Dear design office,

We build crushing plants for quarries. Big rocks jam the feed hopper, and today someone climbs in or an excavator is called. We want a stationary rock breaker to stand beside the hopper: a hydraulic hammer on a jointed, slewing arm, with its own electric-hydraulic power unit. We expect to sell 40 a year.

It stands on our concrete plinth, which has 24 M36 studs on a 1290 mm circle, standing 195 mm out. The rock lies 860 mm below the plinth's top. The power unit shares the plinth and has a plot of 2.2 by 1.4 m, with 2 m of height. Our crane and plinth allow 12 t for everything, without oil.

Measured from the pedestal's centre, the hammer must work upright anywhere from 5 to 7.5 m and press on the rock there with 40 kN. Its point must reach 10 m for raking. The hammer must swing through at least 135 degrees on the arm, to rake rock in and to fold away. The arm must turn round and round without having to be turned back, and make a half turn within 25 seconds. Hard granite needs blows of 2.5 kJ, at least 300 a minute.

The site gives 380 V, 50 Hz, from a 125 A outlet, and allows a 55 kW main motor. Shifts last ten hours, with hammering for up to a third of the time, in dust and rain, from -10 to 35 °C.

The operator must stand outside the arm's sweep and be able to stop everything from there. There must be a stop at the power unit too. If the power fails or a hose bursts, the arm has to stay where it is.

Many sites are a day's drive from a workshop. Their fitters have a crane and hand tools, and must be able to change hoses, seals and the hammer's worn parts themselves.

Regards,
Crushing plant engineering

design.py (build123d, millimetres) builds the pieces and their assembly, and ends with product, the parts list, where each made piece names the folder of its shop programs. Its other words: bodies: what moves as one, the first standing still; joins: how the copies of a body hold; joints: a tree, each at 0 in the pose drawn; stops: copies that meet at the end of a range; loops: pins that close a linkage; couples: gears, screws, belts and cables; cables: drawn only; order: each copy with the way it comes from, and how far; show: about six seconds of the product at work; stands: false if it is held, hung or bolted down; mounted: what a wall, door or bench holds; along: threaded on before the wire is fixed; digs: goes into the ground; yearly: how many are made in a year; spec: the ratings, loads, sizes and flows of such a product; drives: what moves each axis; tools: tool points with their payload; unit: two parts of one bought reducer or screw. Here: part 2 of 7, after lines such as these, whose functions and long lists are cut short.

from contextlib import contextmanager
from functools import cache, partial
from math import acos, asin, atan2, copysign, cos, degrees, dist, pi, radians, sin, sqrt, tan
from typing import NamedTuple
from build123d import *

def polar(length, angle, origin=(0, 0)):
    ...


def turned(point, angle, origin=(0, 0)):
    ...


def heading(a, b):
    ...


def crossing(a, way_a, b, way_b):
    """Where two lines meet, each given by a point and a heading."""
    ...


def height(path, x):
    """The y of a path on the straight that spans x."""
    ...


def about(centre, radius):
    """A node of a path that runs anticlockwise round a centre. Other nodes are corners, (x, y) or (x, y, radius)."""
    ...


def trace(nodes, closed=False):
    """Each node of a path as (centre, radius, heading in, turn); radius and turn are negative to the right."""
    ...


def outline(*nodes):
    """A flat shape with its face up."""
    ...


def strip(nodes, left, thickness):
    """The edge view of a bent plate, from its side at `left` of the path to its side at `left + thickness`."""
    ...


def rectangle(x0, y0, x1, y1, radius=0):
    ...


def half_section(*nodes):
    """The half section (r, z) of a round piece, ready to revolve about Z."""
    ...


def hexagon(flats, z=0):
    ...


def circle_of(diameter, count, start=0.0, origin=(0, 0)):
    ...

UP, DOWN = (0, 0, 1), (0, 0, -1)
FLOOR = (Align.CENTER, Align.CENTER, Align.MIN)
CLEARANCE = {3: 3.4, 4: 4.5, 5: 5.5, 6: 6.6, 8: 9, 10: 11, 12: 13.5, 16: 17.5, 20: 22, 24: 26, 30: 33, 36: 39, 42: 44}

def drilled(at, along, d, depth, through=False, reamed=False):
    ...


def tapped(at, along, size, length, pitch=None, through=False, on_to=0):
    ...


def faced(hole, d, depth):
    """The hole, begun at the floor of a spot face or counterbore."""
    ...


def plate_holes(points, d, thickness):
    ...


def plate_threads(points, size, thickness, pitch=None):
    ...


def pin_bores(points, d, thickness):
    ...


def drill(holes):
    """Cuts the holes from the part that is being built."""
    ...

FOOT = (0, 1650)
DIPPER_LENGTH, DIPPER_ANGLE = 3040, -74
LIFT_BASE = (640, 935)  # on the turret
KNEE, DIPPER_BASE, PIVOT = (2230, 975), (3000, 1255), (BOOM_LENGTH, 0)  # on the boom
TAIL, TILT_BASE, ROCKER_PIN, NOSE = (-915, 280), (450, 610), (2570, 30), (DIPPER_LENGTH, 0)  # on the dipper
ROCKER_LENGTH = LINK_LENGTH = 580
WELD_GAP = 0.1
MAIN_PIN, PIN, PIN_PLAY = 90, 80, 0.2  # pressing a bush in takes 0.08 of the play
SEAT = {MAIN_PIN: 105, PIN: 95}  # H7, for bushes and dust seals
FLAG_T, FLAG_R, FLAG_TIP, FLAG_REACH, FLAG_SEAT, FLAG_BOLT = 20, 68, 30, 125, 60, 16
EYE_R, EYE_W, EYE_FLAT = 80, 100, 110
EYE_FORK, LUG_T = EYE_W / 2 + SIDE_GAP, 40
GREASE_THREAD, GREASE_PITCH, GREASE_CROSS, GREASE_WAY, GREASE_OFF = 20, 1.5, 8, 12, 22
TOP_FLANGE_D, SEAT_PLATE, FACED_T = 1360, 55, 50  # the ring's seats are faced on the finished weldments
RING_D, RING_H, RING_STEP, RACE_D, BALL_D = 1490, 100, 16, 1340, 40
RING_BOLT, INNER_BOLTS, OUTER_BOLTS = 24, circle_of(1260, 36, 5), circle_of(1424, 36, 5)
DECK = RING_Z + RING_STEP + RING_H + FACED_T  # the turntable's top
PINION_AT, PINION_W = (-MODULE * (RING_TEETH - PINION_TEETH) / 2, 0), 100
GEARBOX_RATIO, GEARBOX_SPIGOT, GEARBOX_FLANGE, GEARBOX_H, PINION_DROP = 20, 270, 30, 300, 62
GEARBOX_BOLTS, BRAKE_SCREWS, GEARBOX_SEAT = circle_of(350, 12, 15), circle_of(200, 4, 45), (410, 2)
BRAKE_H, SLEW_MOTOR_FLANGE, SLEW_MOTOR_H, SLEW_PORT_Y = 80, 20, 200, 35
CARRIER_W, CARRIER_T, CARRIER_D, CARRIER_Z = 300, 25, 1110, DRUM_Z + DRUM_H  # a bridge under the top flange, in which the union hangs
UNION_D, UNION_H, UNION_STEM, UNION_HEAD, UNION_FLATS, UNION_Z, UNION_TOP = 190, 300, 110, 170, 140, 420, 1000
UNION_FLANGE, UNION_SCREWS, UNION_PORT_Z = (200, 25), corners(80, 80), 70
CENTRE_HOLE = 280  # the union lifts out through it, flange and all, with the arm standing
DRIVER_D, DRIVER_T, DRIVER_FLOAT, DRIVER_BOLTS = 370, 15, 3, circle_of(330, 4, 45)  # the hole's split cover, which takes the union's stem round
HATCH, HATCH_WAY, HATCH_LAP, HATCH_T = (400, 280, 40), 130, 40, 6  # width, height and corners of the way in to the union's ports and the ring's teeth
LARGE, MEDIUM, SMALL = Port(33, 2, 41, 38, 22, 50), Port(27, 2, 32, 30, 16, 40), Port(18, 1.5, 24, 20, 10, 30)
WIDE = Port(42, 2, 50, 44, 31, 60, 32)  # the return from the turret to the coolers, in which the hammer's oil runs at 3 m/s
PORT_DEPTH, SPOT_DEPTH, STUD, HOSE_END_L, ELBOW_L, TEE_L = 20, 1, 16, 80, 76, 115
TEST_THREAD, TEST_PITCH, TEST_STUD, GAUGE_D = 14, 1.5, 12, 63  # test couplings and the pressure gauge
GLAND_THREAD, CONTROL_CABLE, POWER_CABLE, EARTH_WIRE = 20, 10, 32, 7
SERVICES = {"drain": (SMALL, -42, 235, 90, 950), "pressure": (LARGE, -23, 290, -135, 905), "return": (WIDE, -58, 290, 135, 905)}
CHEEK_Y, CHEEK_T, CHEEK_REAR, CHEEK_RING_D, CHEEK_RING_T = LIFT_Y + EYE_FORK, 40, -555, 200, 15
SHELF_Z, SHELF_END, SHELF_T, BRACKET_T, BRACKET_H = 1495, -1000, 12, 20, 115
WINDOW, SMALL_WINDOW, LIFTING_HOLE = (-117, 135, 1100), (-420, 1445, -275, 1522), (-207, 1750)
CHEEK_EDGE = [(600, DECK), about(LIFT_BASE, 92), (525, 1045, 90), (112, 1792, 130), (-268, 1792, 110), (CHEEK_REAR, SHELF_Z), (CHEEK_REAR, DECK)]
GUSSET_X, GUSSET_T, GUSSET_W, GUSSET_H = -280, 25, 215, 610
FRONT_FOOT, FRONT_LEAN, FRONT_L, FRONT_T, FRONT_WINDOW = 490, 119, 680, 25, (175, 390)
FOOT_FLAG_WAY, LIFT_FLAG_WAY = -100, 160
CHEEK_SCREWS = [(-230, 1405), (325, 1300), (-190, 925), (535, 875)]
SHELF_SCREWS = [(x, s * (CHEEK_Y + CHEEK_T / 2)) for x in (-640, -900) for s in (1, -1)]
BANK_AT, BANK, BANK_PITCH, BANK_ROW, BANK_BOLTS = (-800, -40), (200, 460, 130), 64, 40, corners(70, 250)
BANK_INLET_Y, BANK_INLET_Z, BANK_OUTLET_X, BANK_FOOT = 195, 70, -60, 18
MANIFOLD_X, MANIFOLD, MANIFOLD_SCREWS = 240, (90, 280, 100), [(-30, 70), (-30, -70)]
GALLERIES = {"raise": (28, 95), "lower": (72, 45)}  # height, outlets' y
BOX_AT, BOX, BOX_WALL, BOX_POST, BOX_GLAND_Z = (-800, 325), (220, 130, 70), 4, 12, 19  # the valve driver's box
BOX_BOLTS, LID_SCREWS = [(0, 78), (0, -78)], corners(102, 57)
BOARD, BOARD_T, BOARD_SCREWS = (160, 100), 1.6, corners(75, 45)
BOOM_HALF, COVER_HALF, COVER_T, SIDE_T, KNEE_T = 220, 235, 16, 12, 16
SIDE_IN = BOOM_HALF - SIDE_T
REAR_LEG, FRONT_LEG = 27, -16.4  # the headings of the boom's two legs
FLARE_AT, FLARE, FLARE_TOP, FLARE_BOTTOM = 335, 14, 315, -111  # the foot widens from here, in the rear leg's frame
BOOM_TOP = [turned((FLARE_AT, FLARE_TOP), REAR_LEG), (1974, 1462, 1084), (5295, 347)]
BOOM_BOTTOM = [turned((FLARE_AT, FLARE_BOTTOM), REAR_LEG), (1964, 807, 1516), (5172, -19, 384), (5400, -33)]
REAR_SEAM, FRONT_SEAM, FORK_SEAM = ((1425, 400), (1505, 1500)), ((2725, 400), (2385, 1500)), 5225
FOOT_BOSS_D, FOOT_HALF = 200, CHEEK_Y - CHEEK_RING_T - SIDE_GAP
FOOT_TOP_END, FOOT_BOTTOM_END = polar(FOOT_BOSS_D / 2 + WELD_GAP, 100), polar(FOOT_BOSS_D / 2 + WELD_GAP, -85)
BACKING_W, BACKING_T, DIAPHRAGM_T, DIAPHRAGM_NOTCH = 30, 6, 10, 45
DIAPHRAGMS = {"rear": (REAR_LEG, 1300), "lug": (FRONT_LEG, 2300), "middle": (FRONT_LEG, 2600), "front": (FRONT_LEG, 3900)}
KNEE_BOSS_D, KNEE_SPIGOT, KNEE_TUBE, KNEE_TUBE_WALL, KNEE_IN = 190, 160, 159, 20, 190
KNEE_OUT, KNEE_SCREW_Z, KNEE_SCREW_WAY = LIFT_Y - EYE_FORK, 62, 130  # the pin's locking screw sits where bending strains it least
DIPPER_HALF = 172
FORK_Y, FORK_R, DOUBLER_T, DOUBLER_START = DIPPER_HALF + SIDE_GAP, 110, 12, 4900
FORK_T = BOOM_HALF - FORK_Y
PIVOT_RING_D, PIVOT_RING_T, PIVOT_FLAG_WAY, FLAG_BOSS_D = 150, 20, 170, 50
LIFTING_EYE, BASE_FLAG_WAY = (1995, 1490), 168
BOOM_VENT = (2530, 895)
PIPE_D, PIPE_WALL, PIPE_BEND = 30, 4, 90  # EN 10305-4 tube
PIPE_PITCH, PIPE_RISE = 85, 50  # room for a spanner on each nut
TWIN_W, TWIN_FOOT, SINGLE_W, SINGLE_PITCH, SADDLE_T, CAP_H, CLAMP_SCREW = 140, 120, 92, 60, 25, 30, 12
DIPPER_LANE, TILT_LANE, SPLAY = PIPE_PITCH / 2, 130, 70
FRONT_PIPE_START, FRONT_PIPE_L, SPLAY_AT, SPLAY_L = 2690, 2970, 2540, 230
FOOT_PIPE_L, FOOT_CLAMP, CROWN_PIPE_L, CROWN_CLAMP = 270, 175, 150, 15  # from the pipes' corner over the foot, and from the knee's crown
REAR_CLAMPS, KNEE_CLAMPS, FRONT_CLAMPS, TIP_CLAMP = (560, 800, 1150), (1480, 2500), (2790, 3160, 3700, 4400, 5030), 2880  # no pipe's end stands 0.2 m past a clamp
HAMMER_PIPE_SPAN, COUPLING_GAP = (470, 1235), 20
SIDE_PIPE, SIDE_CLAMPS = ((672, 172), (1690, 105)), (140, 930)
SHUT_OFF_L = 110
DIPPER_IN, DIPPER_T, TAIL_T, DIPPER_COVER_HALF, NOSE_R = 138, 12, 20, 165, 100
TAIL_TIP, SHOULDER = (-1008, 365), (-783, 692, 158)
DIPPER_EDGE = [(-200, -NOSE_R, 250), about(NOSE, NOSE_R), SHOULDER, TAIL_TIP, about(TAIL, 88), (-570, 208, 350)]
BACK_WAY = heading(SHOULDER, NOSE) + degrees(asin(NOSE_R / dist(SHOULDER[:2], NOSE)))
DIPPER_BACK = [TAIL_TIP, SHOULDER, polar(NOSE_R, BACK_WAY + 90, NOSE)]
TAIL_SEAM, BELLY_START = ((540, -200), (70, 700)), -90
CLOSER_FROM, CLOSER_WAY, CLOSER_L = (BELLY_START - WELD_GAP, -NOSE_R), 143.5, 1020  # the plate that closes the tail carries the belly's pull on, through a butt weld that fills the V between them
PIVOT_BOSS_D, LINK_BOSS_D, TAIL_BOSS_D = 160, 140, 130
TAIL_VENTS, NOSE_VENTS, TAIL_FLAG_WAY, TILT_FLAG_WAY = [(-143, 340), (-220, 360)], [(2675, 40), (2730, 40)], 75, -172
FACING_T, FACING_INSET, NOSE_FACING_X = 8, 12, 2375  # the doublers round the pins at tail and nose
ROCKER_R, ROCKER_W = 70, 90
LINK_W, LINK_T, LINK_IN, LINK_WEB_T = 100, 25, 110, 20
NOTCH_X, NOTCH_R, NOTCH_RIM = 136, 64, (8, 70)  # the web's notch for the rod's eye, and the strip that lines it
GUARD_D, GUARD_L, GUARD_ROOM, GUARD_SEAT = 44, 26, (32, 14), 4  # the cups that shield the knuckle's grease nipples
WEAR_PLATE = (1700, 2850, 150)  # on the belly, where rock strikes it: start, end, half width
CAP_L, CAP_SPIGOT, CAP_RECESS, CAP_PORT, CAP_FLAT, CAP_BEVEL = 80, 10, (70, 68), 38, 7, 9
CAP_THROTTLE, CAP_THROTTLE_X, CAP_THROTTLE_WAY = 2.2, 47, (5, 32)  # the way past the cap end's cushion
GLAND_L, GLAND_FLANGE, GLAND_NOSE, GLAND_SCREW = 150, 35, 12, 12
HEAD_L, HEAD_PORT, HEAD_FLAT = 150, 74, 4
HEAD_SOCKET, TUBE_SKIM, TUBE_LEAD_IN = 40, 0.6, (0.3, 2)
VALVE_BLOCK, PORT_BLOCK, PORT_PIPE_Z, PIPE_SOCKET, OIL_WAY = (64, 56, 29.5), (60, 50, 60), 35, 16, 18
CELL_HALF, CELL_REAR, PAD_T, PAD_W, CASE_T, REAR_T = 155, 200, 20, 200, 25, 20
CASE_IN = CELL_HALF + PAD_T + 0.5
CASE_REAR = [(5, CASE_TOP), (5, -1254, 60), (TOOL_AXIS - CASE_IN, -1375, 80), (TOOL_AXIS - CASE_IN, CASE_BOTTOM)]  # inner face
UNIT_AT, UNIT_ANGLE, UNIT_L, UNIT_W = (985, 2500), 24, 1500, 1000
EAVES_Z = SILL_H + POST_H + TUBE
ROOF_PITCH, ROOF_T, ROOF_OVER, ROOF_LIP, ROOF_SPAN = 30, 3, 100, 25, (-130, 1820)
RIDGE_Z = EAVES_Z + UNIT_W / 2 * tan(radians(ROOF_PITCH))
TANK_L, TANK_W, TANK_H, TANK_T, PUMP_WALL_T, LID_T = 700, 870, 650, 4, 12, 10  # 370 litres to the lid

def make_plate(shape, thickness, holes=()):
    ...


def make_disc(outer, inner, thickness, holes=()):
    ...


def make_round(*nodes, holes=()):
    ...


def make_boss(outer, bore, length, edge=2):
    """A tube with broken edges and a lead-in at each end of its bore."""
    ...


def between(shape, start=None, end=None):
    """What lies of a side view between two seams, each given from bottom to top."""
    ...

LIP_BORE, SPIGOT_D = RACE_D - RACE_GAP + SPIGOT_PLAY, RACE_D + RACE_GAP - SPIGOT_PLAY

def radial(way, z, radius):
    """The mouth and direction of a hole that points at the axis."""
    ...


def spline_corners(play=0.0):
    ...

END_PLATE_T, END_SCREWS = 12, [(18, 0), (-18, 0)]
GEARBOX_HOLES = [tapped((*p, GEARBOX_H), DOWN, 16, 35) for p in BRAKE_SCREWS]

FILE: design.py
OUTPUT_HOLES = [tapped((*p, -PINION_DROP - PINION_W + 1), UP, 12, 30) for p in END_SCREWS]
SUN_D, SUN_Z, SUN_PILOT, SUN_FLATS = 44, 121, 90, 32


def make_gearbox():
    play = 0.05
    return make_round((55 + play, -50), (GEARBOX_SPIGOT / 2 - 3, -50), (GEARBOX_SPIGOT / 2 - 0.1, -45), (GEARBOX_SPIGOT / 2 - 0.1, 0), (200, 0), (200, GEARBOX_FLANGE), (140, GEARBOX_FLANGE, 8),
                      (140, 120), (150, 130), (150, 270), (130, GEARBOX_H), (SUN_D / 2 + play, GEARBOX_H), (SUN_D / 2 + play, 180.1), (35.1, 180.1), (35.1, 159.9), (SUN_D / 2 + play, 159.9),
                      (SUN_D / 2 + play, SUN_Z - 0.9), (100.1, SUN_Z - 0.9), (100.1, 79.9), (55 + play, 79.9), holes=GEARBOX_HOLES + plate_holes(GEARBOX_BOLTS, CLEARANCE[20], GEARBOX_FLANGE))


def make_gearbox_output():
    with BuildPart() as shaft:
        revolve(half_section((0, -PINION_DROP), (55, -PINION_DROP), (55, 80), (100, 80), (100, SUN_Z - 1), (SUN_D / 2 + 0.05, SUN_Z - 1), (SUN_D / 2 + 0.05, SUN_PILOT - 0.1), (0, SUN_PILOT - 0.1)), Axis.Z)
        extrude(Pos(0, 0, -PINION_DROP) * outline(*spline_corners(0.05)), PINION_W - 1, dir=DOWN)
        drill(OUTPUT_HOLES)
    return shaft.part


def make_gearbox_input():
    with BuildPart() as shaft:
        revolve(half_section((0, SUN_PILOT), (SUN_D / 2, SUN_PILOT), (SUN_D / 2, 160), (35, 160), (35, 180), (SUN_D / 2, 180), (SUN_D / 2, GEARBOX_H), (0, GEARBOX_H)), Axis.Z)
        extrude(hexagon(SUN_FLATS - 0.1, GEARBOX_H), BRAKE_H / 2 - 2)
    return shaft.part


def port(at, along, kind, on_to=0):
    return tapped(at, along, kind.size, PORT_DEPTH, kind.pitch, on_to=on_to)


def faced_port(at, along, kind, on_to=0):
    return faced(port(at, along, kind, on_to), kind.spot_face, SPOT_DEPTH)


def test_port(at, along):
    return tapped(at, along, TEST_THREAD, TEST_STUD + 3, TEST_PITCH)


BRAKE_PORT = port((0, -125, BRAKE_H / 2), (0, 1, 0), SMALL)


def make_brake():
    return make_round((30.05, 0), (122, 0), (125, 3), (125, BRAKE_H - 3), (122, BRAKE_H), (30.05, BRAKE_H), (30.05, 55.1), (80.5, 55.1), (80.5, 24.9), (30.05, 24.9),
                      holes=plate_holes(BRAKE_SCREWS, CLEARANCE[16], BRAKE_H) + [BRAKE_PORT])


def make_brake_hub():
    with BuildPart() as hub:
        revolve(half_section((0, 2), (30, 2), (30, 25), (80, 25), (80, 55), (30, 55), (30, BRAKE_H - 2), (0, BRAKE_H - 2)), Axis.Z)
        extrude(hexagon(SUN_FLATS), BRAKE_H, mode=Mode.SUBTRACT)
    return hub.part


# both ways, the case's drain, and the shuttle valve's outlet that lifts the brake
SLEW_PORTS = [port((-15, s * SLEW_PORT_Y, SLEW_MOTOR_H), DOWN, MEDIUM) for s in (1, -1)] + [port((0, 80, 100), (0, -1, 0), SMALL), port((25, -75, SLEW_MOTOR_H - 30), (0, 1, 0), SMALL)]


def make_slew_motor():
    with BuildPart() as motor:
        Cylinder(122, SLEW_MOTOR_FLANGE, align=FLOOR)
        Cylinder(80, SLEW_MOTOR_H - 60, align=FLOOR)
        extrude(Pos(0, 0, SLEW_MOTOR_H - 60) * rectangle(-50, -75, 50, 75, 8), 60)  # crossover relief block
        revolve(half_section((0, 0), (20.05, 0), (20.05, 39.9), (50.1, 39.9), (50.1, 120.1), (0, 120.1)), Axis.Z, mode=Mode.SUBTRACT)
        drill(SLEW_PORTS + plate_holes(BRAKE_SCREWS, CLEARANCE[16], SLEW_MOTOR_FLANGE))
    return motor.part


def make_slew_motor_shaft():
    with BuildPart() as shaft:
        revolve(half_section((0, 0), (20, 0), (20, 40), (50, 40), (50, 120), (0, 120)), Axis.Z)
        extrude(hexagon(SUN_FLATS - 0.1), BRAKE_H / 2 - 2, dir=DOWN)
    return shaft.part


# All that is screwed together inside the pedestal faces the hatch, within an arm's reach
UNION_PORTS = {"drain": port((*polar(UNION_STEM / 2, HATCH_WAY), 0), UP, SMALL), "pressure": port(*radial(HATCH_WAY - 45, UNION_PORT_Z, UNION_D / 2), LARGE),
               "return": port(*radial(HATCH_WAY + 55, UNION_PORT_Z, UNION_D / 2), WIDE)}
UNION_CABLE = tapped((0, 0, 0), UP, GLAND_THREAD, 16, 1.5)
STEM_PORTS = [port(*radial(way, z - UNION_Z, UNION_HEAD / 2), kind) for kind, _, _, way, z in SERVICES.values()]
STEM_CABLE = tapped((0, 0, UNION_TOP - UNION_Z), DOWN, GLAND_THREAD, 16, 1.5)


def make_union_body():
    stem, (wide, thick), seat = UNION_STEM / 2 + 0.05, UNION_FLANGE, CARRIER_Z - UNION_Z
    with BuildPart() as body:
        Cylinder(UNION_D / 2, UNION_H, align=FLOOR)
        extrude(Pos(0, 0, seat) * rectangle(-wide / 2, -wide / 2, wide / 2, wide / 2, 20), thick)
        revolve(half_section((0, 34.9), (stem + 10, 34.9), (stem + 10, 50.1), (stem, 50.1), (stem, UNION_H), (0, UNION_H)), Axis.Z, mode=Mode.SUBTRACT)
        drill([*UNION_PORTS.values(), UNION_CABLE] + [drilled((*p, seat), UP, CLEARANCE[12], thick, through=True) for p in UNION_SCREWS])
    return body.part


def make_union_stem():
    stem, neck, top = UNION_STEM / 2, DECK - UNION_Z, UNION_TOP - UNION_Z
    with BuildPart() as rotor:
        revolve(half_section((0, 35), (stem + 10, 35), (stem + 10, 50), (stem, 50), (stem, neck - 10), (UNION_HEAD / 2, neck - 10), (UNION_HEAD / 2, top - 10), (UNION_HEAD / 2 - 10, top), (0, top)), Axis.Z)
        with Locations([(0, s * (UNION_FLATS / 2 + 10), neck - 10) for s in (1, -1)]):
            Box(UNION_HEAD, 20, 35, align=FLOOR, mode=Mode.SUBTRACT)
        drill(STEM_PORTS + [STEM_CABLE])
    return rotor.part


DRIVER_HOLES = plate_holes([(x, y) for x, y in DRIVER_BOLTS if y > 0], CLEARANCE[12], DRIVER_T)


def make_union_driver():
    """Two of them turn the stem but let it float, as the union never stands quite on the ring's axis."""
    with BuildSketch() as opening:
        Circle(UNION_HEAD / 2 + DRIVER_FLOAT)
        Rectangle(DRIVER_D, UNION_FLATS + 2 * DRIVER_FLOAT, mode=Mode.INTERSECT)
    with BuildPart() as half:
        with BuildSketch():
            Circle(DRIVER_D / 2)
            add(rectangle(-DRIVER_D, 0.5, DRIVER_D, DRIVER_D), mode=Mode.INTERSECT)
            add(opening.sketch, mode=Mode.SUBTRACT)
        extrude(amount=DRIVER_T)
        drill(DRIVER_HOLES)
    return half.part


# ================================================================ turret

GEARBOX_BORE = faced(drilled((*PINION_AT, SEAT_PLATE), DOWN, GEARBOX_SPIGOT, SEAT_PLATE, through=True, reamed=True), *GEARBOX_SEAT)
TURNTABLE_HOLES = ([GEARBOX_BORE] + plate_threads(OUTER_BOLTS, RING_BOLT, SEAT_PLATE) + plate_threads([turned(p, 0, PINION_AT) for p in GEARBOX_BOLTS], 20, GEARBOX_BORE.depth)
                   + plate_threads(DRIVER_BOLTS, 12, SEAT_PLATE) + plate_threads([(MANIFOLD_X + x, y) for x, y in MANIFOLD_SCREWS], 12, SEAT_PLATE))


def make_turntable():
    """What the facing leaves of its underside enters the outer ring, and so fixes the pinion's centre distance."""
    r, spigot, bore, seat = RING_D / 2, SPIGOT_D / 2, CENTRE_HOLE / 2, SEAT_PLATE - FACED_T
    return make_round((bore, 0), (spigot, 0), (spigot, seat), (r, seat), (r, SEAT_PLATE), (bore, SEAT_PLATE), holes=TURNTABLE_HOLES)


CHEEK_HOLES = (pin_bores([FOOT], MAIN_PIN, CHEEK_T) + pin_bores([LIFT_BASE], PIN, CHEEK_T) + plate_holes([LIFTING_HOLE], 30, CHEEK_T)
               + plate_threads([polar(FLAG_REACH, FOOT_FLAG_WAY, FOOT), polar(FLAG_REACH, LIFT_FLAG_WAY, LIFT_BASE)], FLAG_BOLT, CHEEK_T) + plate_threads(CHEEK_SCREWS, 12, CHEEK_T))


def make_cheek():
    left, right, top = WINDOW
    with BuildPart() as cheek:
        extrude(outline(*CHEEK_EDGE, (left, DECK), (left, top, 40), (right, top, 40), (right, DECK)), CHEEK_T)
        extrude(rectangle(*SMALL_WINDOW, 25), CHEEK_T, mode=Mode.SUBTRACT)
        drill(CHEEK_HOLES)
    return cheek.part


def make_cheek_ring():
    return make_boss(CHEEK_RING_D, MAIN_PIN, CHEEK_RING_T)


def make_gusset():
    return make_plate(outline((0, 0), (GUSSET_W, 0), (GUSSET_W, 40), (30, GUSSET_H), (0, GUSSET_H)), GUSSET_T)


def make_front_plate():
    half, top = FRONT_WINDOW
    return make_plate(outline((0, -CHEEK_Y), (FRONT_L, -CHEEK_Y), (FRONT_L, CHEEK_Y), (0, CHEEK_Y), (0, half), (top, half, 50), (top, -half, 50), (0, -half)), FRONT_T)


LIFT_LUG_HOLES = pin_bores([LIFT_BASE], PIN, LUG_T)
FRONT_FACE = polar(FRONT_T + WELD_GAP, FRONT_LEAN - 90, (FRONT_FOOT, DECK))  # the front plate's outer lower corner


def make_lift_lug():
    heel = polar((DECK - FRONT_FACE[1]) / sin(radians(FRONT_LEAN)), FRONT_LEAN, FRONT_FACE)
    return make_plate(outline(heel, (640, DECK), about(LIFT_BASE, 92), (500, 1040, 90), polar(330, FRONT_LEAN, FRONT_FACE)), LUG_T, LIFT_LUG_HOLES)


SHELF_BRACKET_HOLES = [tapped((x, SHELF_Z, BRACKET_T / 2), (0, -1, 0), 10, 24) for x, y in SHELF_SCREWS if y > 0]


def make_shelf_bracket():
    return make_plate(outline((CHEEK_REAR, SHELF_Z - BRACKET_H), (CHEEK_REAR, SHELF_Z), (SHELF_END, SHELF_Z), (SHELF_END, SHELF_Z - 15), (SHELF_END + 120, SHELF_Z - BRACKET_H)), BRACKET_T, SHELF_BRACKET_HOLES)


SHELF_HOLES = (plate_holes(SHELF_SCREWS, CLEARANCE[10], SHELF_T) + plate_threads([turned(p, 0, BANK_AT) for p in BANK_BOLTS], 12, SHELF_T)
               + plate_threads([turned(p, 0, BOX_AT) for p in BOX_BOLTS], 8, SHELF_T))


def make_shelf():
    half = CHEEK_Y + CHEEK_T
    return make_plate(outline((SHELF_END, -half, 15), (-600, -half, 15), (-600, -370, 15), (-680, -340, 30), (-680, 340, 30), (-600, 370, 15), (-600, half, 15), (SHELF_END, half, 15)), SHELF_T, SHELF_HOLES)


SECTIONS = {"tilt": (-2, MEDIUM), "hammer": (-1, LARGE), "dipper": (0, MEDIUM), "slew": (1, MEDIUM), "lift": (2, MEDIUM)}
# The hammer's section only feeds it: its oil comes back to a tee on the bank's outlet, past the spool
BANK_PORTS = {(name, s): port((s * BANK_ROW, k * BANK_PITCH, BANK[2]), DOWN, kind) for name, (k, kind) in SECTIONS.items() for s in (1, -1) if (name, s) != ("hammer", 1)}
BANK_INLET, BANK_OUTLET = port((BANK[0] / 2, -BANK_INLET_Y, BANK_INLET_Z), (-1, 0, 0), LARGE), port((BANK_OUTLET_X, BANK_INLET_Y, BANK[2]), DOWN, LARGE)
BANK_TESTS = [test_port((0, -BANK_INLET_Y, BANK[2]), DOWN), test_port((BANK[0] / 2, BANK_INLET_Y, BANK_INLET_Z), (-1, 0, 0))]  # for the pressure and the back pressure
BANK_THREADS = [*BANK_PORTS.values(), BANK_INLET, BANK_OUTLET, *BANK_TESTS]
SOLENOID_L, BANK_RAIL = 70, (30, 4 * BANK_PITCH + 50, 90)
RAIL_AT = (-(BANK[0] + BANK_RAIL[0]) / 2 - SOLENOID_L, 0, 64)
BANK_SOCKET = tapped((RAIL_AT[0], BANK_RAIL[1] / 2, RAIL_AT[2]), (0, -1, 0), GLAND_THREAD, 16, 1.5)


def make_valve_bank():
    length, width, high = BANK
    with BuildPart() as bank:
        Box(length - 10, width, high - 6, align=FLOOR)
        with Locations([(0, k * BANK_PITCH, 0) for k, _ in SECTIONS.values()] + [(0, s * BANK_INLET_Y, 0) for s in (1, -1)]):
            Box(length, BANK_PITCH - 3, high, align=FLOOR)
        Box(length - 20, width + 80, BANK_FOOT, align=FLOOR)
        with Locations([Pos(-length / 2, k * BANK_PITCH, z) * Rot(0, -90, 0) for k, _ in SECTIONS.values() for z in (35, 92)]):
            Cylinder(23, SOLENOID_L, align=FLOOR)  # solenoids
        with Locations(RAIL_AT):
            Box(*BANK_RAIL)  # the terminal rail, which plugs on to all ten
        with Locations([(-length / 2 - 50, k * BANK_PITCH, 110) for k, _ in SECTIONS.values()]):
            Cylinder(6, 70, align=FLOOR)  # hand levers
        drill([*BANK_THREADS, BANK_SOCKET] + plate_holes(BANK_BOLTS, CLEARANCE[12], BANK_FOOT))
    return bank.part


MANIFOLD_INLETS = {name: faced_port((5, MANIFOLD[1] / 2, z), (0, -1, 0), MEDIUM) for name, (z, _) in GALLERIES.items()}
MANIFOLD_OUTLETS = {(name, s): faced_port((MANIFOLD[0] / 2, s * y, z), (-1, 0, 0), MEDIUM) for name, (z, y) in GALLERIES.items() for s in (1, -1)}
MANIFOLD_HOLES = ([drilled(h.at, h.along, OIL_WAY, MANIFOLD[1] / 2 + GALLERIES[name][1] + 8) for name, h in MANIFOLD_INLETS.items()] + [drilled(h.at, h.along, MEDIUM.bore, 38) for h in MANIFOLD_OUTLETS.values()]
                  + [*MANIFOLD_INLETS.values(), *MANIFOLD_OUTLETS.values()] + plate_holes(MANIFOLD_SCREWS, CLEARANCE[12], MANIFOLD[2]))


def make_block(size, holes):
    with BuildPart() as block:
        Box(*size, align=FLOOR)
        drill(holes)
    return block.part


def make_lift_manifold():
    return make_block(MANIFOLD, MANIFOLD_HOLES)


BOX_GLANDS = [tapped((s * BOX[0] / 2, 0, BOX_GLAND_Z), (-s, 0, 0), GLAND_THREAD, BOX_WALL, 1.5, through=True) for s in (1, -1)]
BOX_HOLES = BOX_GLANDS + [tapped((*p, BOX_POST), DOWN, 3, 7) for p in BOARD_SCREWS] + [tapped((*p, BOX[2]), DOWN, 4, 12) for p in LID_SCREWS]


def make_driver_box():
    x, y, high = BOX[0] / 2, BOX[1] / 2, BOX[2]
    with BuildPart() as box:
        extrude(rectangle(-x, -y, x, y, 8), high)
        extrude(rectangle(-20, -y - 26, 20, y + 26, 6), BOX_WALL)
        extrude(Pos(0, 0, BOX_WALL) * rectangle(BOX_WALL - x, BOX_WALL - y, x - BOX_WALL, y - BOX_WALL, 4), high, mode=Mode.SUBTRACT)
        with Locations(LID_SCREWS):
            Cylinder(7, high, align=FLOOR)
        with Locations(BOARD_SCREWS):
            Cylinder(3.5, BOX_POST, align=FLOOR)
        drill(BOX_HOLES + plate_holes(BOX_BOLTS, CLEARANCE[8], BOX_WALL))
    return box.part


def make_driver_lid():
    return make_plate(rectangle(-BOX[0] / 2, -BOX[1] / 2, BOX[0] / 2, BOX[1] / 2, 8), BOX_WALL, plate_holes(LID_SCREWS, CLEARANCE[4], BOX_WALL))


def make_driver_board():
    return make_plate(rectangle(-BOARD[0] / 2, -BOARD[1] / 2, BOARD[0] / 2, BOARD[1] / 2), BOARD_T, plate_holes(BOARD_SCREWS, 3.2, BOARD_T))


# ================================================================ boom

BOOM_SIDE = outline(*BOOM_BOTTOM, *BOOM_TOP[::-1])
TIP_SEAM = ((FORK_SEAM, -500), (FORK_SEAM, 1000))
TOP_WAYS = heading(*BOOM_TOP[:2]), heading(*BOOM_TOP[1:])
KNEE_HOLES = plate_holes([KNEE], KNEE_SPIGOT + 1, KNEE_T) + plate_threads([BOOM_VENT], 16, KNEE_T)


def on_back(x, rise):
    """A point over the top cover, square to it from the side plate's edge at x, and the cover's heading there."""
    way = TOP_WAYS[x > BOOM_TOP[1][0]]
    return polar(WELD_GAP + COVER_T + rise, way + 90, (x, height(BOOM_TOP, x))), way


def make_rear_side():
    return make_plate(between(BOOM_SIDE, end=REAR_SEAM), SIDE_T)


def make_knee_side():
    return make_plate(between(BOOM_SIDE, REAR_SEAM, FRONT_SEAM), KNEE_T, KNEE_HOLES)


def make_front_side():
    return make_plate(between(BOOM_SIDE, FRONT_SEAM, TIP_SEAM), SIDE_T)


class Bent(NamedTuple):
    """A strip that is bent along a path."""
    path: list
    left: float
    thickness: float
    width: float


def cut_short(path, start, end):
    return [(start, height(path, start)), *(p for p in path if start < p[0] < end), (end, height(path, end))]


EAVE_Z = EAVES_Z - ROOF_OVER * tan(radians(ROOF_PITCH))
BENT = {"Top cover": Bent(BOOM_TOP, WELD_GAP, COVER_T, 2 * COVER_HALF), "Bottom cover": Bent(BOOM_BOTTOM, -WELD_GAP - COVER_T, COVER_T, 2 * COVER_HALF),
        "Top backing strip": Bent(cut_short(BOOM_TOP, 200, 5100), -BACKING_T, BACKING_T, BACKING_W),
        "Bottom backing strip": Bent(cut_short(BOOM_BOTTOM, 400, 5100), 0, BACKING_T, BACKING_W),
        "Dipper back": Bent(DIPPER_BACK, WELD_GAP, DIPPER_T, 2 * DIPPER_COVER_HALF),
        "Case rear": Bent(CASE_REAR, -REAR_T, REAR_T, 2 * CASE_IN),
        "Roof": Bent([(-ROOF_OVER, EAVE_Z - ROOF_LIP), (-ROOF_OVER, EAVE_Z, 4), (UNIT_W / 2, RIDGE_Z, 4), (UNIT_W + ROOF_OVER, EAVE_Z, 4), (UNIT_W + ROOF_OVER, EAVE_Z - ROOF_LIP)], 0, ROOF_T, ROOF_SPAN[1] - ROOF_SPAN[0]),
        "Tank shell": Bent([(-TANK_W / 2, TANK_H), (-TANK_W / 2, 0, 12), (TANK_W / 2, 0, 12), (TANK_W / 2, TANK_H)], 0, TANK_T, TANK_L - 2 * PUMP_WALL_T)}


def make_bent(bent):
    return make_plate(strip(*bent[:3]), bent.width)


FOOT_SEAM = FLARE_AT - WELD_GAP
FOOT_COVERS = {"top": (FOOT_TOP_END, (FOOT_SEAM, FLARE_TOP + WELD_GAP)), "bottom": (FOOT_BOTTOM_END, (FOOT_SEAM, FLARE_BOTTOM - WELD_GAP))}


def make_foot_cover(which):
    end, seam = FOOT_COVERS[which]
    wide, length = COVER_HALF + (seam[0] - end[0]) * tan(radians(FLARE)), dist(end, seam)
    return make_plate(outline((0, -wide), (length, -COVER_HALF), (length, COVER_HALF), (0, wide)), COVER_T)


def make_foot_side():
    """Drawn from its seam backward; it stands at the flare's angle."""
    stretch, lean = 1 / cos(radians(FLARE)), SIDE_T * sin(radians(FLARE))
    rear, seam, notch = 45, FOOT_SEAM, FOOT_BOSS_D / 2 + 1
    flat = lambda u, v: ((u - seam) * stretch, v)
    top, bottom = FOOT_COVERS["top"], FOOT_COVERS["bottom"]
    with BuildPart() as side:
        extrude(outline(*(flat(u, height(bottom, u - lean) + WELD_GAP) for u in (rear, seam)), *(flat(u, height(top, u - lean) - WELD_GAP) for u in (seam, rear))), SIDE_T)
        with Locations(polar(notch, 180, flat(FOOT_BOSS_D / 2 + lean + WELD_GAP, 0))):
            Cylinder(notch, SIDE_T, align=FLOOR, mode=Mode.SUBTRACT)
    return side.part


def make_foot_boss():
    return make_boss(FOOT_BOSS_D, SEAT[MAIN_PIN], 2 * FOOT_HALF)

def diaphragm_span(which):
    """The bottom and top of the box at a diaphragm, in its leg's frame."""
    way, u = DIAPHRAGMS[which]
    leg = slice(0, 2) if way > 0 else slice(1, 3)
    bottom, top = ([turned(p, -way) for p in path[leg]] for path in (BOOM_BOTTOM, BOOM_TOP))
    return max(height(bottom, u + t) for t in (0, DIAPHRAGM_T)), min(height(top, u + t) for t in (0, DIAPHRAGM_T))


def make_diaphragm(which):
    (low, high), half, notch = diaphragm_span(which), SIDE_IN, DIAPHRAGM_NOTCH
    with BuildPart() as wall:
        extrude(outline((notch - half, low), (half - notch, low), (half, low + notch), (half, high - notch), (half - notch, high), (notch - half, high), (-half, high - notch), (-half, low + notch)), DIAPHRAGM_T)
        with Locations((0, (low + high) / 2)):
            Hole(80)
    return wall.part


KNEE_BOSS_L = KNEE_OUT - KNEE_IN
KNEE_BOSS_HOLES = [tapped((KNEE_BOSS_D / 2, 0, KNEE_SCREW_Z), (-1, 0, 0), 16, (KNEE_BOSS_D - MAIN_PIN) / 2 + 2, through=True)]


def make_knee_boss():
    r, shoulder = MAIN_PIN / 2, SIDE_IN + KNEE_T - KNEE_IN
    return make_round((r + 1, 0), (KNEE_SPIGOT / 2 - 2, 0), (KNEE_SPIGOT / 2, 2), (KNEE_SPIGOT / 2, shoulder), (KNEE_BOSS_D / 2, shoulder), (KNEE_BOSS_D / 2, KNEE_BOSS_L - 20),
                      (KNEE_BOSS_D / 2 - 20, KNEE_BOSS_L), (r + 1, KNEE_BOSS_L), (r, KNEE_BOSS_L - 1), (r, 1), holes=KNEE_BOSS_HOLES)


def make_knee_tube():
    return make_disc(KNEE_TUBE, KNEE_TUBE - 2 * KNEE_TUBE_WALL, 2 * KNEE_IN)


def fork_nose(inset):
    return [(5410, height(BOOM_BOTTOM, 5410) + inset), about(PIVOT, FORK_R - inset), (5615, 172 - inset, 150), (5310, height(BOOM_TOP, 5310) - inset)]


FORK_HOLES, DOUBLER_HOLES = pin_bores([PIVOT], MAIN_PIN, FORK_T), pin_bores([PIVOT], MAIN_PIN, DOUBLER_T)


def make_fork():
    return make_plate(outline((FORK_SEAM, height(BOOM_BOTTOM, FORK_SEAM)), *fork_nose(0), (FORK_SEAM, height(BOOM_TOP, FORK_SEAM))), FORK_T, FORK_HOLES)


def make_doubler():
    inset, x = 14, DOUBLER_START
    low, high = height(BOOM_BOTTOM, x) + inset, height(BOOM_TOP, x) - inset
    mouth = [(x, high, 10), (x + 110, (low + high) / 2 - 30, 170), (x - 60, height(BOOM_BOTTOM, x - 60) + inset, 10)]
    return make_plate(outline((BOOM_BOTTOM[2][0], BOOM_BOTTOM[2][1] + inset, 380), *fork_nose(inset), *mouth), DOUBLER_T, DOUBLER_HOLES)


def make_pivot_ring():
    return make_boss(PIVOT_RING_D, MAIN_PIN, PIVOT_RING_T)


FLAG_BOSS_HOLES = plate_threads([(0, 0)], FLAG_BOLT, PIVOT_RING_T)


def make_flag_boss():
    r = FLAG_BOSS_D / 2
    return make_round((0, 0), (r, 0), (r, PIVOT_RING_T - 2), (r - 2, PIVOT_RING_T), (0, PIVOT_RING_T), holes=FLAG_BOSS_HOLES)


END_WALL = (polar(WELD_GAP, 0, polar(WELD_GAP + COVER_T, TOP_WAYS[1] + 90, BOOM_TOP[-1])), polar(WELD_GAP, 0, BOOM_BOTTOM[-1]))
END_WALL_LAP = 4  # over the bottom cover's end, for the weld that shuts the box


def make_end_wall():
    return make_plate(rectangle(0, -FORK_Y, dist(*END_WALL) + END_WALL_LAP, FORK_Y), SIDE_T)


BASE_LUG_HOLES = pin_bores([DIPPER_BASE], PIN, LUG_T) + plate_threads([polar(FLAG_REACH, BASE_FLAG_WAY, DIPPER_BASE)], FLAG_BOLT, LUG_T)


def make_base_lug():
    return make_plate(outline(on_back(2620, 0)[0], on_back(3050, 0)[0], about(DIPPER_BASE, 82), on_back(2620, 14)[0]), LUG_T, BASE_LUG_HOLES)


def make_lifting_eye():
    centre, radius, _, _ = trace(BOOM_TOP)[1]
    with BuildPart() as eye:
        with BuildSketch():
            add(outline(about(LIFTING_EYE, 48), (LIFTING_EYE[0] - 55, LIFTING_EYE[1] - 125), (LIFTING_EYE[0] + 55, LIFTING_EYE[1] - 125)))
            with Locations(LIFTING_EYE):
                Circle(26, mode=Mode.SUBTRACT)
            with Locations(centre):
                Circle(abs(radius) + COVER_T + 2 * WELD_GAP, mode=Mode.SUBTRACT)
        extrude(amount=FLAG_T)
    return eye.part


# ================================================================ pipes, clamps and hose ends

PIPE_APEX = polar((WELD_GAP + COVER_T + PIPE_RISE) / cos(radians(TOP_WAYS[0] - TOP_WAYS[1]) / 2), sum(TOP_WAYS) / 2 + 90, BOOM_TOP[1])
FRONT_PIPE_AT = on_back(FRONT_PIPE_START, PIPE_RISE)[0]
FOOT_WAY = REAR_LEG + heading(*FOOT_COVERS["top"])
PIPE_CORNER = crossing(PIPE_APEX, TOP_WAYS[0], polar(COVER_T + PIPE_RISE, FOOT_WAY + 90, turned(FOOT_COVERS["top"][1], REAR_LEG)), FOOT_WAY)
FROM_FOOT = [polar(-FOOT_PIPE_L, FOOT_WAY, PIPE_CORNER), (*PIPE_CORNER, PIPE_BEND)]
OVER_KNEE = BOOM_TOP[1][2] + WELD_GAP + COVER_T + PIPE_RISE
CROWN = polar(OVER_KNEE, 90, trace(BOOM_TOP)[1][0])
PIPES = {"Tilt pipe": [*FROM_FOOT, (*PIPE_APEX, OVER_KNEE), polar(-COUPLING_GAP, TOP_WAYS[1], FRONT_PIPE_AT)],
         "Dipper pipe": [*FROM_FOOT, (*crossing(PIPE_APEX, TOP_WAYS[0], CROWN, 0), OVER_KNEE), polar(CROWN_PIPE_L, 0, CROWN)],
         "Hammer pipe": [(0, 0), (dist(*(on_back(x, 0)[0] for x in HAMMER_PIPE_SPAN)), 0)],
         "Front pipe": [(0, 0), (SPLAY_AT, 0, 2 * PIPE_BEND), (SPLAY_AT + SPLAY_L, SPLAY, 2 * PIPE_BEND), (FRONT_PIPE_L, SPLAY)],
         "Side pipe": [(0, 0), (dist(*SIDE_PIPE), 0)]}


class Clamp(NamedTuple):
    name: str
    grooves: tuple
    screws: tuple
    width: float


TWIN, SINGLE = Clamp("Twin", (-PIPE_PITCH / 2, PIPE_PITCH / 2), (0,), TWIN_W), Clamp("Single", (0,), (-SINGLE_PITCH / 2, SINGLE_PITCH / 2), SINGLE_W)
CLAMP_SLIT = 1


def saddle_holes(clamp):
    return [tapped((x, PIPE_RISE - CLAMP_SLIT, SADDLE_T / 2), (0, -1, 0), CLAMP_SCREW, 26) for x in clamp.screws]


def cap_holes(clamp):
    return [drilled((x, CAP_H, SADDLE_T / 2), (0, -1, 0), CLEARANCE[CLAMP_SCREW], CAP_H, through=True) for x in clamp.screws]


def make_clamp_half(clamp, side, axis, holes):
    """`side` is the right half of its outline."""
    with BuildPart() as block:
        with BuildSketch():
            add(outline(*side, *((-x, y) for x, y in side[::-1])))
            with Locations([(x, axis) for x in clamp.grooves]):
                Circle(PIPE_D / 2, mode=Mode.SUBTRACT)
        extrude(amount=SADDLE_T)
        drill(holes)
    return block.part


def make_saddle(clamp):
    """The twin's foot is drawn in, to stand on the cover's edge."""
    half = clamp.width / 2
    foot = [(TWIN_FOOT / 2, 0), (half, PIPE_RISE / 2)] if clamp is TWIN else [(half, 0)]
    return make_clamp_half(clamp, [*foot, (half, PIPE_RISE - CLAMP_SLIT)], PIPE_RISE, saddle_holes(clamp))


def make_clamp_cap(clamp):
    return make_clamp_half(clamp, [(clamp.width / 2, CLAMP_SLIT), (clamp.width / 2, CAP_H)], 0, cap_holes(clamp))


POST_TOP = polar(-PIPE_RISE, TOP_WAYS[1] + 90, polar(TIP_CLAMP, TOP_WAYS[1], FRONT_PIPE_AT))


def make_pipe_post():
    """Carries the last clamp, beside the dipper's tail."""
    x, y = POST_TOP
    return make_plate(outline(polar(-20, TOP_WAYS[1], POST_TOP), (x - 175, y - 175, 20), (x - 20, y - 245, 20), (x + 5, y - 195, 15), (x - 60, y - 160, 20), polar(45, TOP_WAYS[1], POST_TOP)), SIDE_T)


def ferrule(kind, start, end):
    r = kind.hose / 2
    return half_section((0, start), (r - 2, start), (r - 2, end - 52), (r + 4, end - 50), (r + 4, end - 2), (r + 2, end), (r + 0.5, end), (r + 0.5, end - 35), (0, end - 35))


def make_hose_end(kind):
    with BuildPart() as end:
        extrude(hexagon(kind.flats), 20)
        with Locations((0, 0, -STUD)):
            Cylinder(kind.size / 2, STUD, align=FLOOR)
        revolve(ferrule(kind, 18, HOSE_END_L), Axis.Z)
        Hole(kind.bore / 2)
    return end.part


def elbow_head(kind, low, inlet):
    """Adds an elbow's block and its ferrule, which points along +x, to the part that is being built."""
    half, high = kind.flats / 2 - 2, kind.elbow_h
    extrude(Pos(0, 0, low) * rectangle(-half, -half, half, half, 6), high + half - low)
    sideways = Pos(0, 0, high) * Rot(0, 90, 0)
    add(Solid.revolve(ferrule(kind, half - 2, ELBOW_L), 360, Axis.Z).moved(sideways))
    drill([drilled((0, 0, -30), UP, inlet.bore, high + 28), drilled((ELBOW_L, 0, high), (-1, 0, 0), kind.bore - 1, ELBOW_L)])


def make_hose_elbow(kind, stud=None):
    stud = stud or kind
    with BuildPart() as end:
        extrude(hexagon(stud.flats), 6)
        with Locations((0, 0, -STUD)):
            Cylinder(stud.size / 2, STUD, align=FLOOR)
        elbow_head(kind, 6, stud)
    return end.part


def make_hose_tee():
    """A large hose stands in line with its stud, and a wide one leaves to the side."""
    with BuildPart() as tee:
        add(make_hose_elbow(WIDE, LARGE))
        revolve(ferrule(LARGE, WIDE.elbow_h + WIDE.flats / 2 - 4, TEE_L), Axis.Z)
        Hole(LARGE.bore / 2)
    return tee.part


def make_test_coupling():
    with BuildPart() as coupling:
        extrude(hexagon(19), 8)
        revolve(half_section((0, -TEST_STUD), (TEST_THREAD / 2, -TEST_STUD), (TEST_THREAD / 2, 0), (8, 0), (8, 16), (10, 16), (10, 38, 2), (0, 38)), Axis.Z)
    return coupling.part


def make_pressure_gauge():
    """Its dial faces +z."""
    r, rim, dial, front = GAUGE_D / 2, GAUGE_D / 2 + 2.5, 38, 42
    with BuildPart() as gauge:
        extrude(hexagon(17), 12)
        revolve(half_section((0, -TEST_STUD), (TEST_THREAD / 2, -TEST_STUD), (TEST_THREAD / 2, 12), (r, 12, 4), (r, 34), (rim, 34), (rim, front, 2), (r - 2, front), (r - 2, dial), (0, dial)), Axis.Z)
        with Locations([Pos(*polar(r - 6, way), dial) * Rot(0, 0, way) for way in (-45 + 270 * k / 8 for k in range(9))]):
            Box(5, 1, 0.6, mode=Mode.SUBTRACT)  # ticks, 50 bar apart
        extrude(Pos(0, 0, dial) * outline(about((0, 0), 3), about(polar(r - 10, 225), 0.6)), 1.5)
    return gauge.part


NUT_L, NUT_FLATS, UNION_BODY = 22, 50, 46  # ISO 8434-1 cutting ring fittings of the heavy series, 30 S


def cutting_ring_nut(z, way=1):
    """Adds a nut that grips a pipe which ends at z."""
    extrude(hexagon(NUT_FLATS, z), NUT_L, dir=(0, 0, -way))
    drill([drilled((0, 0, z), (0, 0, -way), PIPE_D, NUT_L, through=True)])


def make_pipe_union(kind):
    with BuildPart() as union:
        extrude(hexagon(UNION_BODY), 20)
        revolve(ferrule(kind, 18, HOSE_END_L), Axis.Z)
        Hole(kind.bore / 2)
        cutting_ring_nut(0)
    return union.part


def make_pipe_elbow(kind):
    with BuildPart() as union:
        Cylinder(PIPE_D / 2 + 3, 4, align=FLOOR)
        elbow_head(kind, 4, kind)
        cutting_ring_nut(0)
    return union.part


def make_pipe_coupling():
    with BuildPart() as union:
        extrude(hexagon(UNION_BODY), COUPLING_GAP)
        Hole(LARGE.bore / 2)
        cutting_ring_nut(0)
        cutting_ring_nut(COUPLING_GAP, -1)
    return union.part


SHUT_OFF_PORT = port((0, 0, SHUT_OFF_L), DOWN, LARGE)


def make_shut_off_valve():
    with BuildPart() as valve:
        extrude(hexagon(UNION_BODY), SHUT_OFF_L)
        extrude(Pos(0, 0, 18) * rectangle(-28, -28, 28, 28, 5), 70)
        with Locations(Pos(28, 0, 53) * Rot(0, 90, 0)):
            Cylinder(10, 14, align=FLOOR)
        with Locations((42, 0, 10)):
            Box(6, 22, 110)  # the lever, open
        drill([SHUT_OFF_PORT, drilled((0, 0, 0), UP, LARGE.bore, SHUT_OFF_L, through=True)])
        cutting_ring_nut(0)
    return valve.part


# ================================================================ dipper and linkage

DIPPER_SIDE = outline(*DIPPER_EDGE)
TAIL_HOLES = (plate_holes([(0, 0)], PIVOT_BOSS_D + 2 * WELD_GAP, TAIL_T) + pin_bores([TAIL], PIN, TAIL_T)
              + plate_threads([polar(FLAG_REACH, TAIL_FLAG_WAY, TAIL)], FLAG_BOLT, TAIL_T) + plate_threads(TAIL_VENTS, 16, TAIL_T))
DIPPER_HOLES = plate_holes([ROCKER_PIN, NOSE], LINK_BOSS_D + 2 * WELD_GAP, DIPPER_T) + plate_threads(NOSE_VENTS, 16, DIPPER_T)
NOSE_DOUBLER_HOLES = plate_holes([ROCKER_PIN, NOSE], LINK_BOSS_D + 2 * WELD_GAP, FACING_T) + plate_holes(NOSE_VENTS, CLEARANCE[16], FACING_T)
TAIL_DOUBLER_HOLES = pin_bores([TAIL], PIN, FACING_T) + plate_holes([polar(FLAG_REACH, TAIL_FLAG_WAY, TAIL)], CLEARANCE[FLAG_BOLT], FACING_T)


def make_tail_side():
    return make_plate(between(DIPPER_SIDE, end=TAIL_SEAM), TAIL_T, TAIL_HOLES)


def make_dipper_side():
    return make_plate(between(DIPPER_SIDE, TAIL_SEAM), DIPPER_T, DIPPER_HOLES)


def make_nose_doubler():
    x, r = NOSE_FACING_X, NOSE_R - FACING_INSET
    return make_plate(outline((x, -r, 15), about(NOSE, r), (x, height(DIPPER_BACK, x) - FACING_INSET, 15)), FACING_T, NOSE_DOUBLER_HOLES)


def make_tail_doubler():
    return make_plate(outline(about(TAIL, 76), (-790, 310, 40), (-915, 478, 25), (TAIL_TIP[0] + FACING_INSET, TAIL_TIP[1] - 4, 15)), FACING_T, TAIL_DOUBLER_HOLES)


def make_belly():
    return make_plate(rectangle(BELLY_START, -DIPPER_COVER_HALF, DIPPER_LENGTH, DIPPER_COVER_HALF), DIPPER_T)


def make_wear_plate():
    start, end, half = WEAR_PLATE
    return make_plate(rectangle(start, -half, end, half, 25), DIPPER_T)


NOSE_CAP_R, NOSE_CAP_ARC = NOSE_R + WELD_GAP, BACK_WAY + 180


def make_nose_cap():
    with BuildPart() as cap:
        revolve(Plane.XZ * rectangle(NOSE_CAP_R, 0, NOSE_CAP_R + DIPPER_T, 2 * DIPPER_COVER_HALF), Axis.Z, NOSE_CAP_ARC)
    return cap.part


def make_tail_closer():
    return make_plate(rectangle(0, -DIPPER_IN, CLOSER_L, DIPPER_IN), DIPPER_T)


DIPPER_WALLS = {"Rear tilt diaphragm": 100, "Front tilt diaphragm": 548, "Dipper diaphragm": 900}  # two stand under the tilt cylinder's lugs


def make_dipper_diaphragm(piece):
    high = height(DIPPER_BACK, DIPPER_WALLS[piece] + DIAPHRAGM_T) + NOSE_R
    with BuildPart() as wall:
        extrude(rectangle(-DIPPER_IN, 0, DIPPER_IN, high, 20), DIAPHRAGM_T)
        with Locations((0, high / 2)):
            Hole(60)
    return wall.part


def make_pivot_boss():
    return make_boss(PIVOT_BOSS_D, SEAT[MAIN_PIN], 2 * DIPPER_HALF)


def make_link_boss():
    return make_boss(LINK_BOSS_D, SEAT[PIN], 2 * DIPPER_HALF)


def make_tail_boss():
    return make_boss(TAIL_BOSS_D, PIN, DIPPER_IN - EYE_FORK)


KNUCKLE_L = DIPPER_HALF - EYE_FORK
KNUCKLE_FEED = faced(drilled(*radial(0, KNUCKLE_L / 2, LINK_BOSS_D / 2), GREASE_CROSS, (LINK_BOSS_D - SEAT[PIN]) / 2 + 3, through=True), GUARD_D, GUARD_SEAT)
GUARD_FLOOR = GUARD_L - GUARD_ROOM[1]
GUARD_HOLES = plate_threads([(0, 0)], GREASE_THREAD, GUARD_FLOOR, GREASE_PITCH)


def make_knuckle_boss():
    with BuildPart() as boss:
        add(make_boss(LINK_BOSS_D, SEAT[PIN], KNUCKLE_L))
        drill([KNUCKLE_FEED])
    return boss.part


def make_nipple_guard():
    r, room = GUARD_D / 2 - WELD_GAP, GUARD_ROOM[0] / 2
    return make_round((0, 0), (r - 1, 0), (r, 1), (r, GUARD_L - 2), (r - 2, GUARD_L), (room, GUARD_L), (room, GUARD_FLOOR), (0, GUARD_FLOOR), holes=GUARD_HOLES)


def on_dipper(x, rise=0):
    return polar(WELD_GAP + DIPPER_T + rise, BACK_WAY + 90, (x, height(DIPPER_BACK, x)))


TILT_LUG_HOLES = pin_bores([TILT_BASE], PIN, LUG_T) + plate_threads([polar(FLAG_REACH, TILT_FLAG_WAY, TILT_BASE)], FLAG_BOLT, LUG_T)


def make_tilt_lug():
    return make_plate(outline(on_dipper(-30), on_dipper(560), about(TILT_BASE, 78), (*on_dipper(200, 45), 300), on_dipper(-30, 10)), LUG_T, TILT_LUG_HOLES)


ROCKER_HOLES = pin_bores([(0, 0), (ROCKER_LENGTH, 0)], PIN, LUG_T) + plate_threads([(FLAG_REACH, 0), (ROCKER_LENGTH - FLAG_REACH, 0)], FLAG_BOLT, LUG_T)


def make_rocker():
    waist, half, end = 100, ROCKER_W / 2, ROCKER_LENGTH
    return make_plate(outline(about((0, 0), ROCKER_R), (waist, -half, 80), (end - waist, -half, 80), about((end, 0), ROCKER_R), (end - waist, half, 80), (waist, half, 80)), LUG_T, ROCKER_HOLES)


def make_link_side():
    with BuildPart() as side:
        with BuildSketch():
            add(rectangle(52, -LINK_W / 2, LINK_LENGTH - 52, LINK_W / 2))
            with Locations((0, 0), (LINK_LENGTH, 0)):
                Circle(LINK_BOSS_D / 2 + WELD_GAP, mode=Mode.SUBTRACT)
        extrude(amount=LINK_T)
    return side.part


LINK_START = LINK_BOSS_D / 2 + WELD_GAP
BENT["Link rim"] = Bent([(LINK_START, -NOTCH_R), about((NOTCH_X, 0), NOTCH_R), (LINK_START, NOTCH_R)], -NOTCH_RIM[0], *NOTCH_RIM)


def make_link_web():
    r = NOTCH_R + NOTCH_RIM[0] + WELD_GAP
    with BuildPart() as web:
        extrude(rectangle(LINK_START, -LINK_IN, LINK_LENGTH - LINK_START, LINK_IN), LINK_WEB_T)
        extrude(outline((0, -r), about((NOTCH_X, 0), r), (0, r)), LINK_WEB_T, mode=Mode.SUBTRACT)
    return web.part


# ================================================================ cylinders

EYE_HOLES = pin_bores([(0, 0)], SEAT[PIN], EYE_W)
EYE_OUTLINE = outline(about((0, 0), EYE_R), (EYE_FLAT, -EYE_W / 2), (EYE_FLAT, EYE_W / 2))


def make_eye():
    return make_plate(EYE_OUTLINE, EYE_W, EYE_HOLES)


def port_flat(radius, z, length):
    """Cuts the flat on +x that a port block stands on, from the part that is being built."""
    extrude(Pos(0, 0, z - length / 2) * rectangle(radius, -60, radius + 20, 60), length, mode=Mode.SUBTRACT)


def cap_port(size):
    return drilled((size.tube / 2 - CAP_FLAT, 0, CAP_PORT), (-1, 0, 0), OIL_WAY, size.tube / 2 - CAP_RECESS[0] / 2, through=True)


def cap_bypass():
    """From the spigot's face to the port: the oil that the piston's spear shuts in leaves through this throttle."""
    top, (wide, deep) = CAP_L + CAP_SPIGOT, CAP_THROTTLE_WAY
    return [drilled((CAP_THROTTLE_X, 0, top), DOWN, wide, deep), drilled((CAP_THROTTLE_X, 0, top - deep), DOWN, CAP_THROTTLE, top - deep - CAP_PORT - OIL_WAY / 4, through=True)]


def make_cap(size):
    """Its spigot centres the barrel and backs the weld, which fills the bevel."""
    r, spigot, top, (recess, deep) = size.tube / 2, size.bore / 2 - 0.05, CAP_L + CAP_SPIGOT, CAP_RECESS
    with BuildPart() as cap:
        revolve(half_section((0, 0), (r - 5, 0), (r, 5), (r, CAP_L - CAP_BEVEL), (r - CAP_BEVEL, CAP_L), (spigot, CAP_L), (spigot, top - 1), (spigot - 1, top), (recess / 2, top), (recess / 2, top - deep), (0, top - deep)), Axis.Z)
        port_flat(r - CAP_FLAT, CAP_L / 2, CAP_L)
        drill([cap_port(size), *cap_bypass()])
    return cap.part


def gland_screws(size):
    return circle_of(size.bore + 30, 12, 15)


def head_threads(size):
    return [tapped((*p, HEAD_L), DOWN, GLAND_SCREW, 30) for p in gland_screws(size)]


def head_port(size):
    return drilled((size.head / 2 - HEAD_FLAT, 0, HEAD_PORT), (-1, 0, 0), OIL_WAY, 28, through=True)


def make_barrel_head(size):
    """Its socket takes the barrel's end, so that the weld lies outside and the piston never leaves the honed tube."""
    r, seat, throat, socket = size.head / 2, size.seat / 2, size.bore / 2 + 0.2, (size.tube - TUBE_SKIM) / 2 + 0.03
    with BuildPart() as head:
        revolve(half_section((socket + 1, 0), (r - 6, 0), (r, 6), (r, HEAD_L - 1), (r - 1, HEAD_L), (seat + 1.5, HEAD_L), (seat, HEAD_L - 4), (seat, HEAD_SOCKET + 6), (throat, HEAD_SOCKET + 1),
                             (throat, HEAD_SOCKET), (socket, HEAD_SOCKET), (socket, 1)), Axis.Z)
        port_flat(r - HEAD_FLAT, HEAD_PORT, PORT_BLOCK[0] + 10)
        drill(head_threads(size) + [head_port(size)])
    return head.part


def barrel_length(ram):
    return ram.gland_end - GLAND_FLANGE - HEAD_L + HEAD_SOCKET - EYE_FLAT - CAP_L
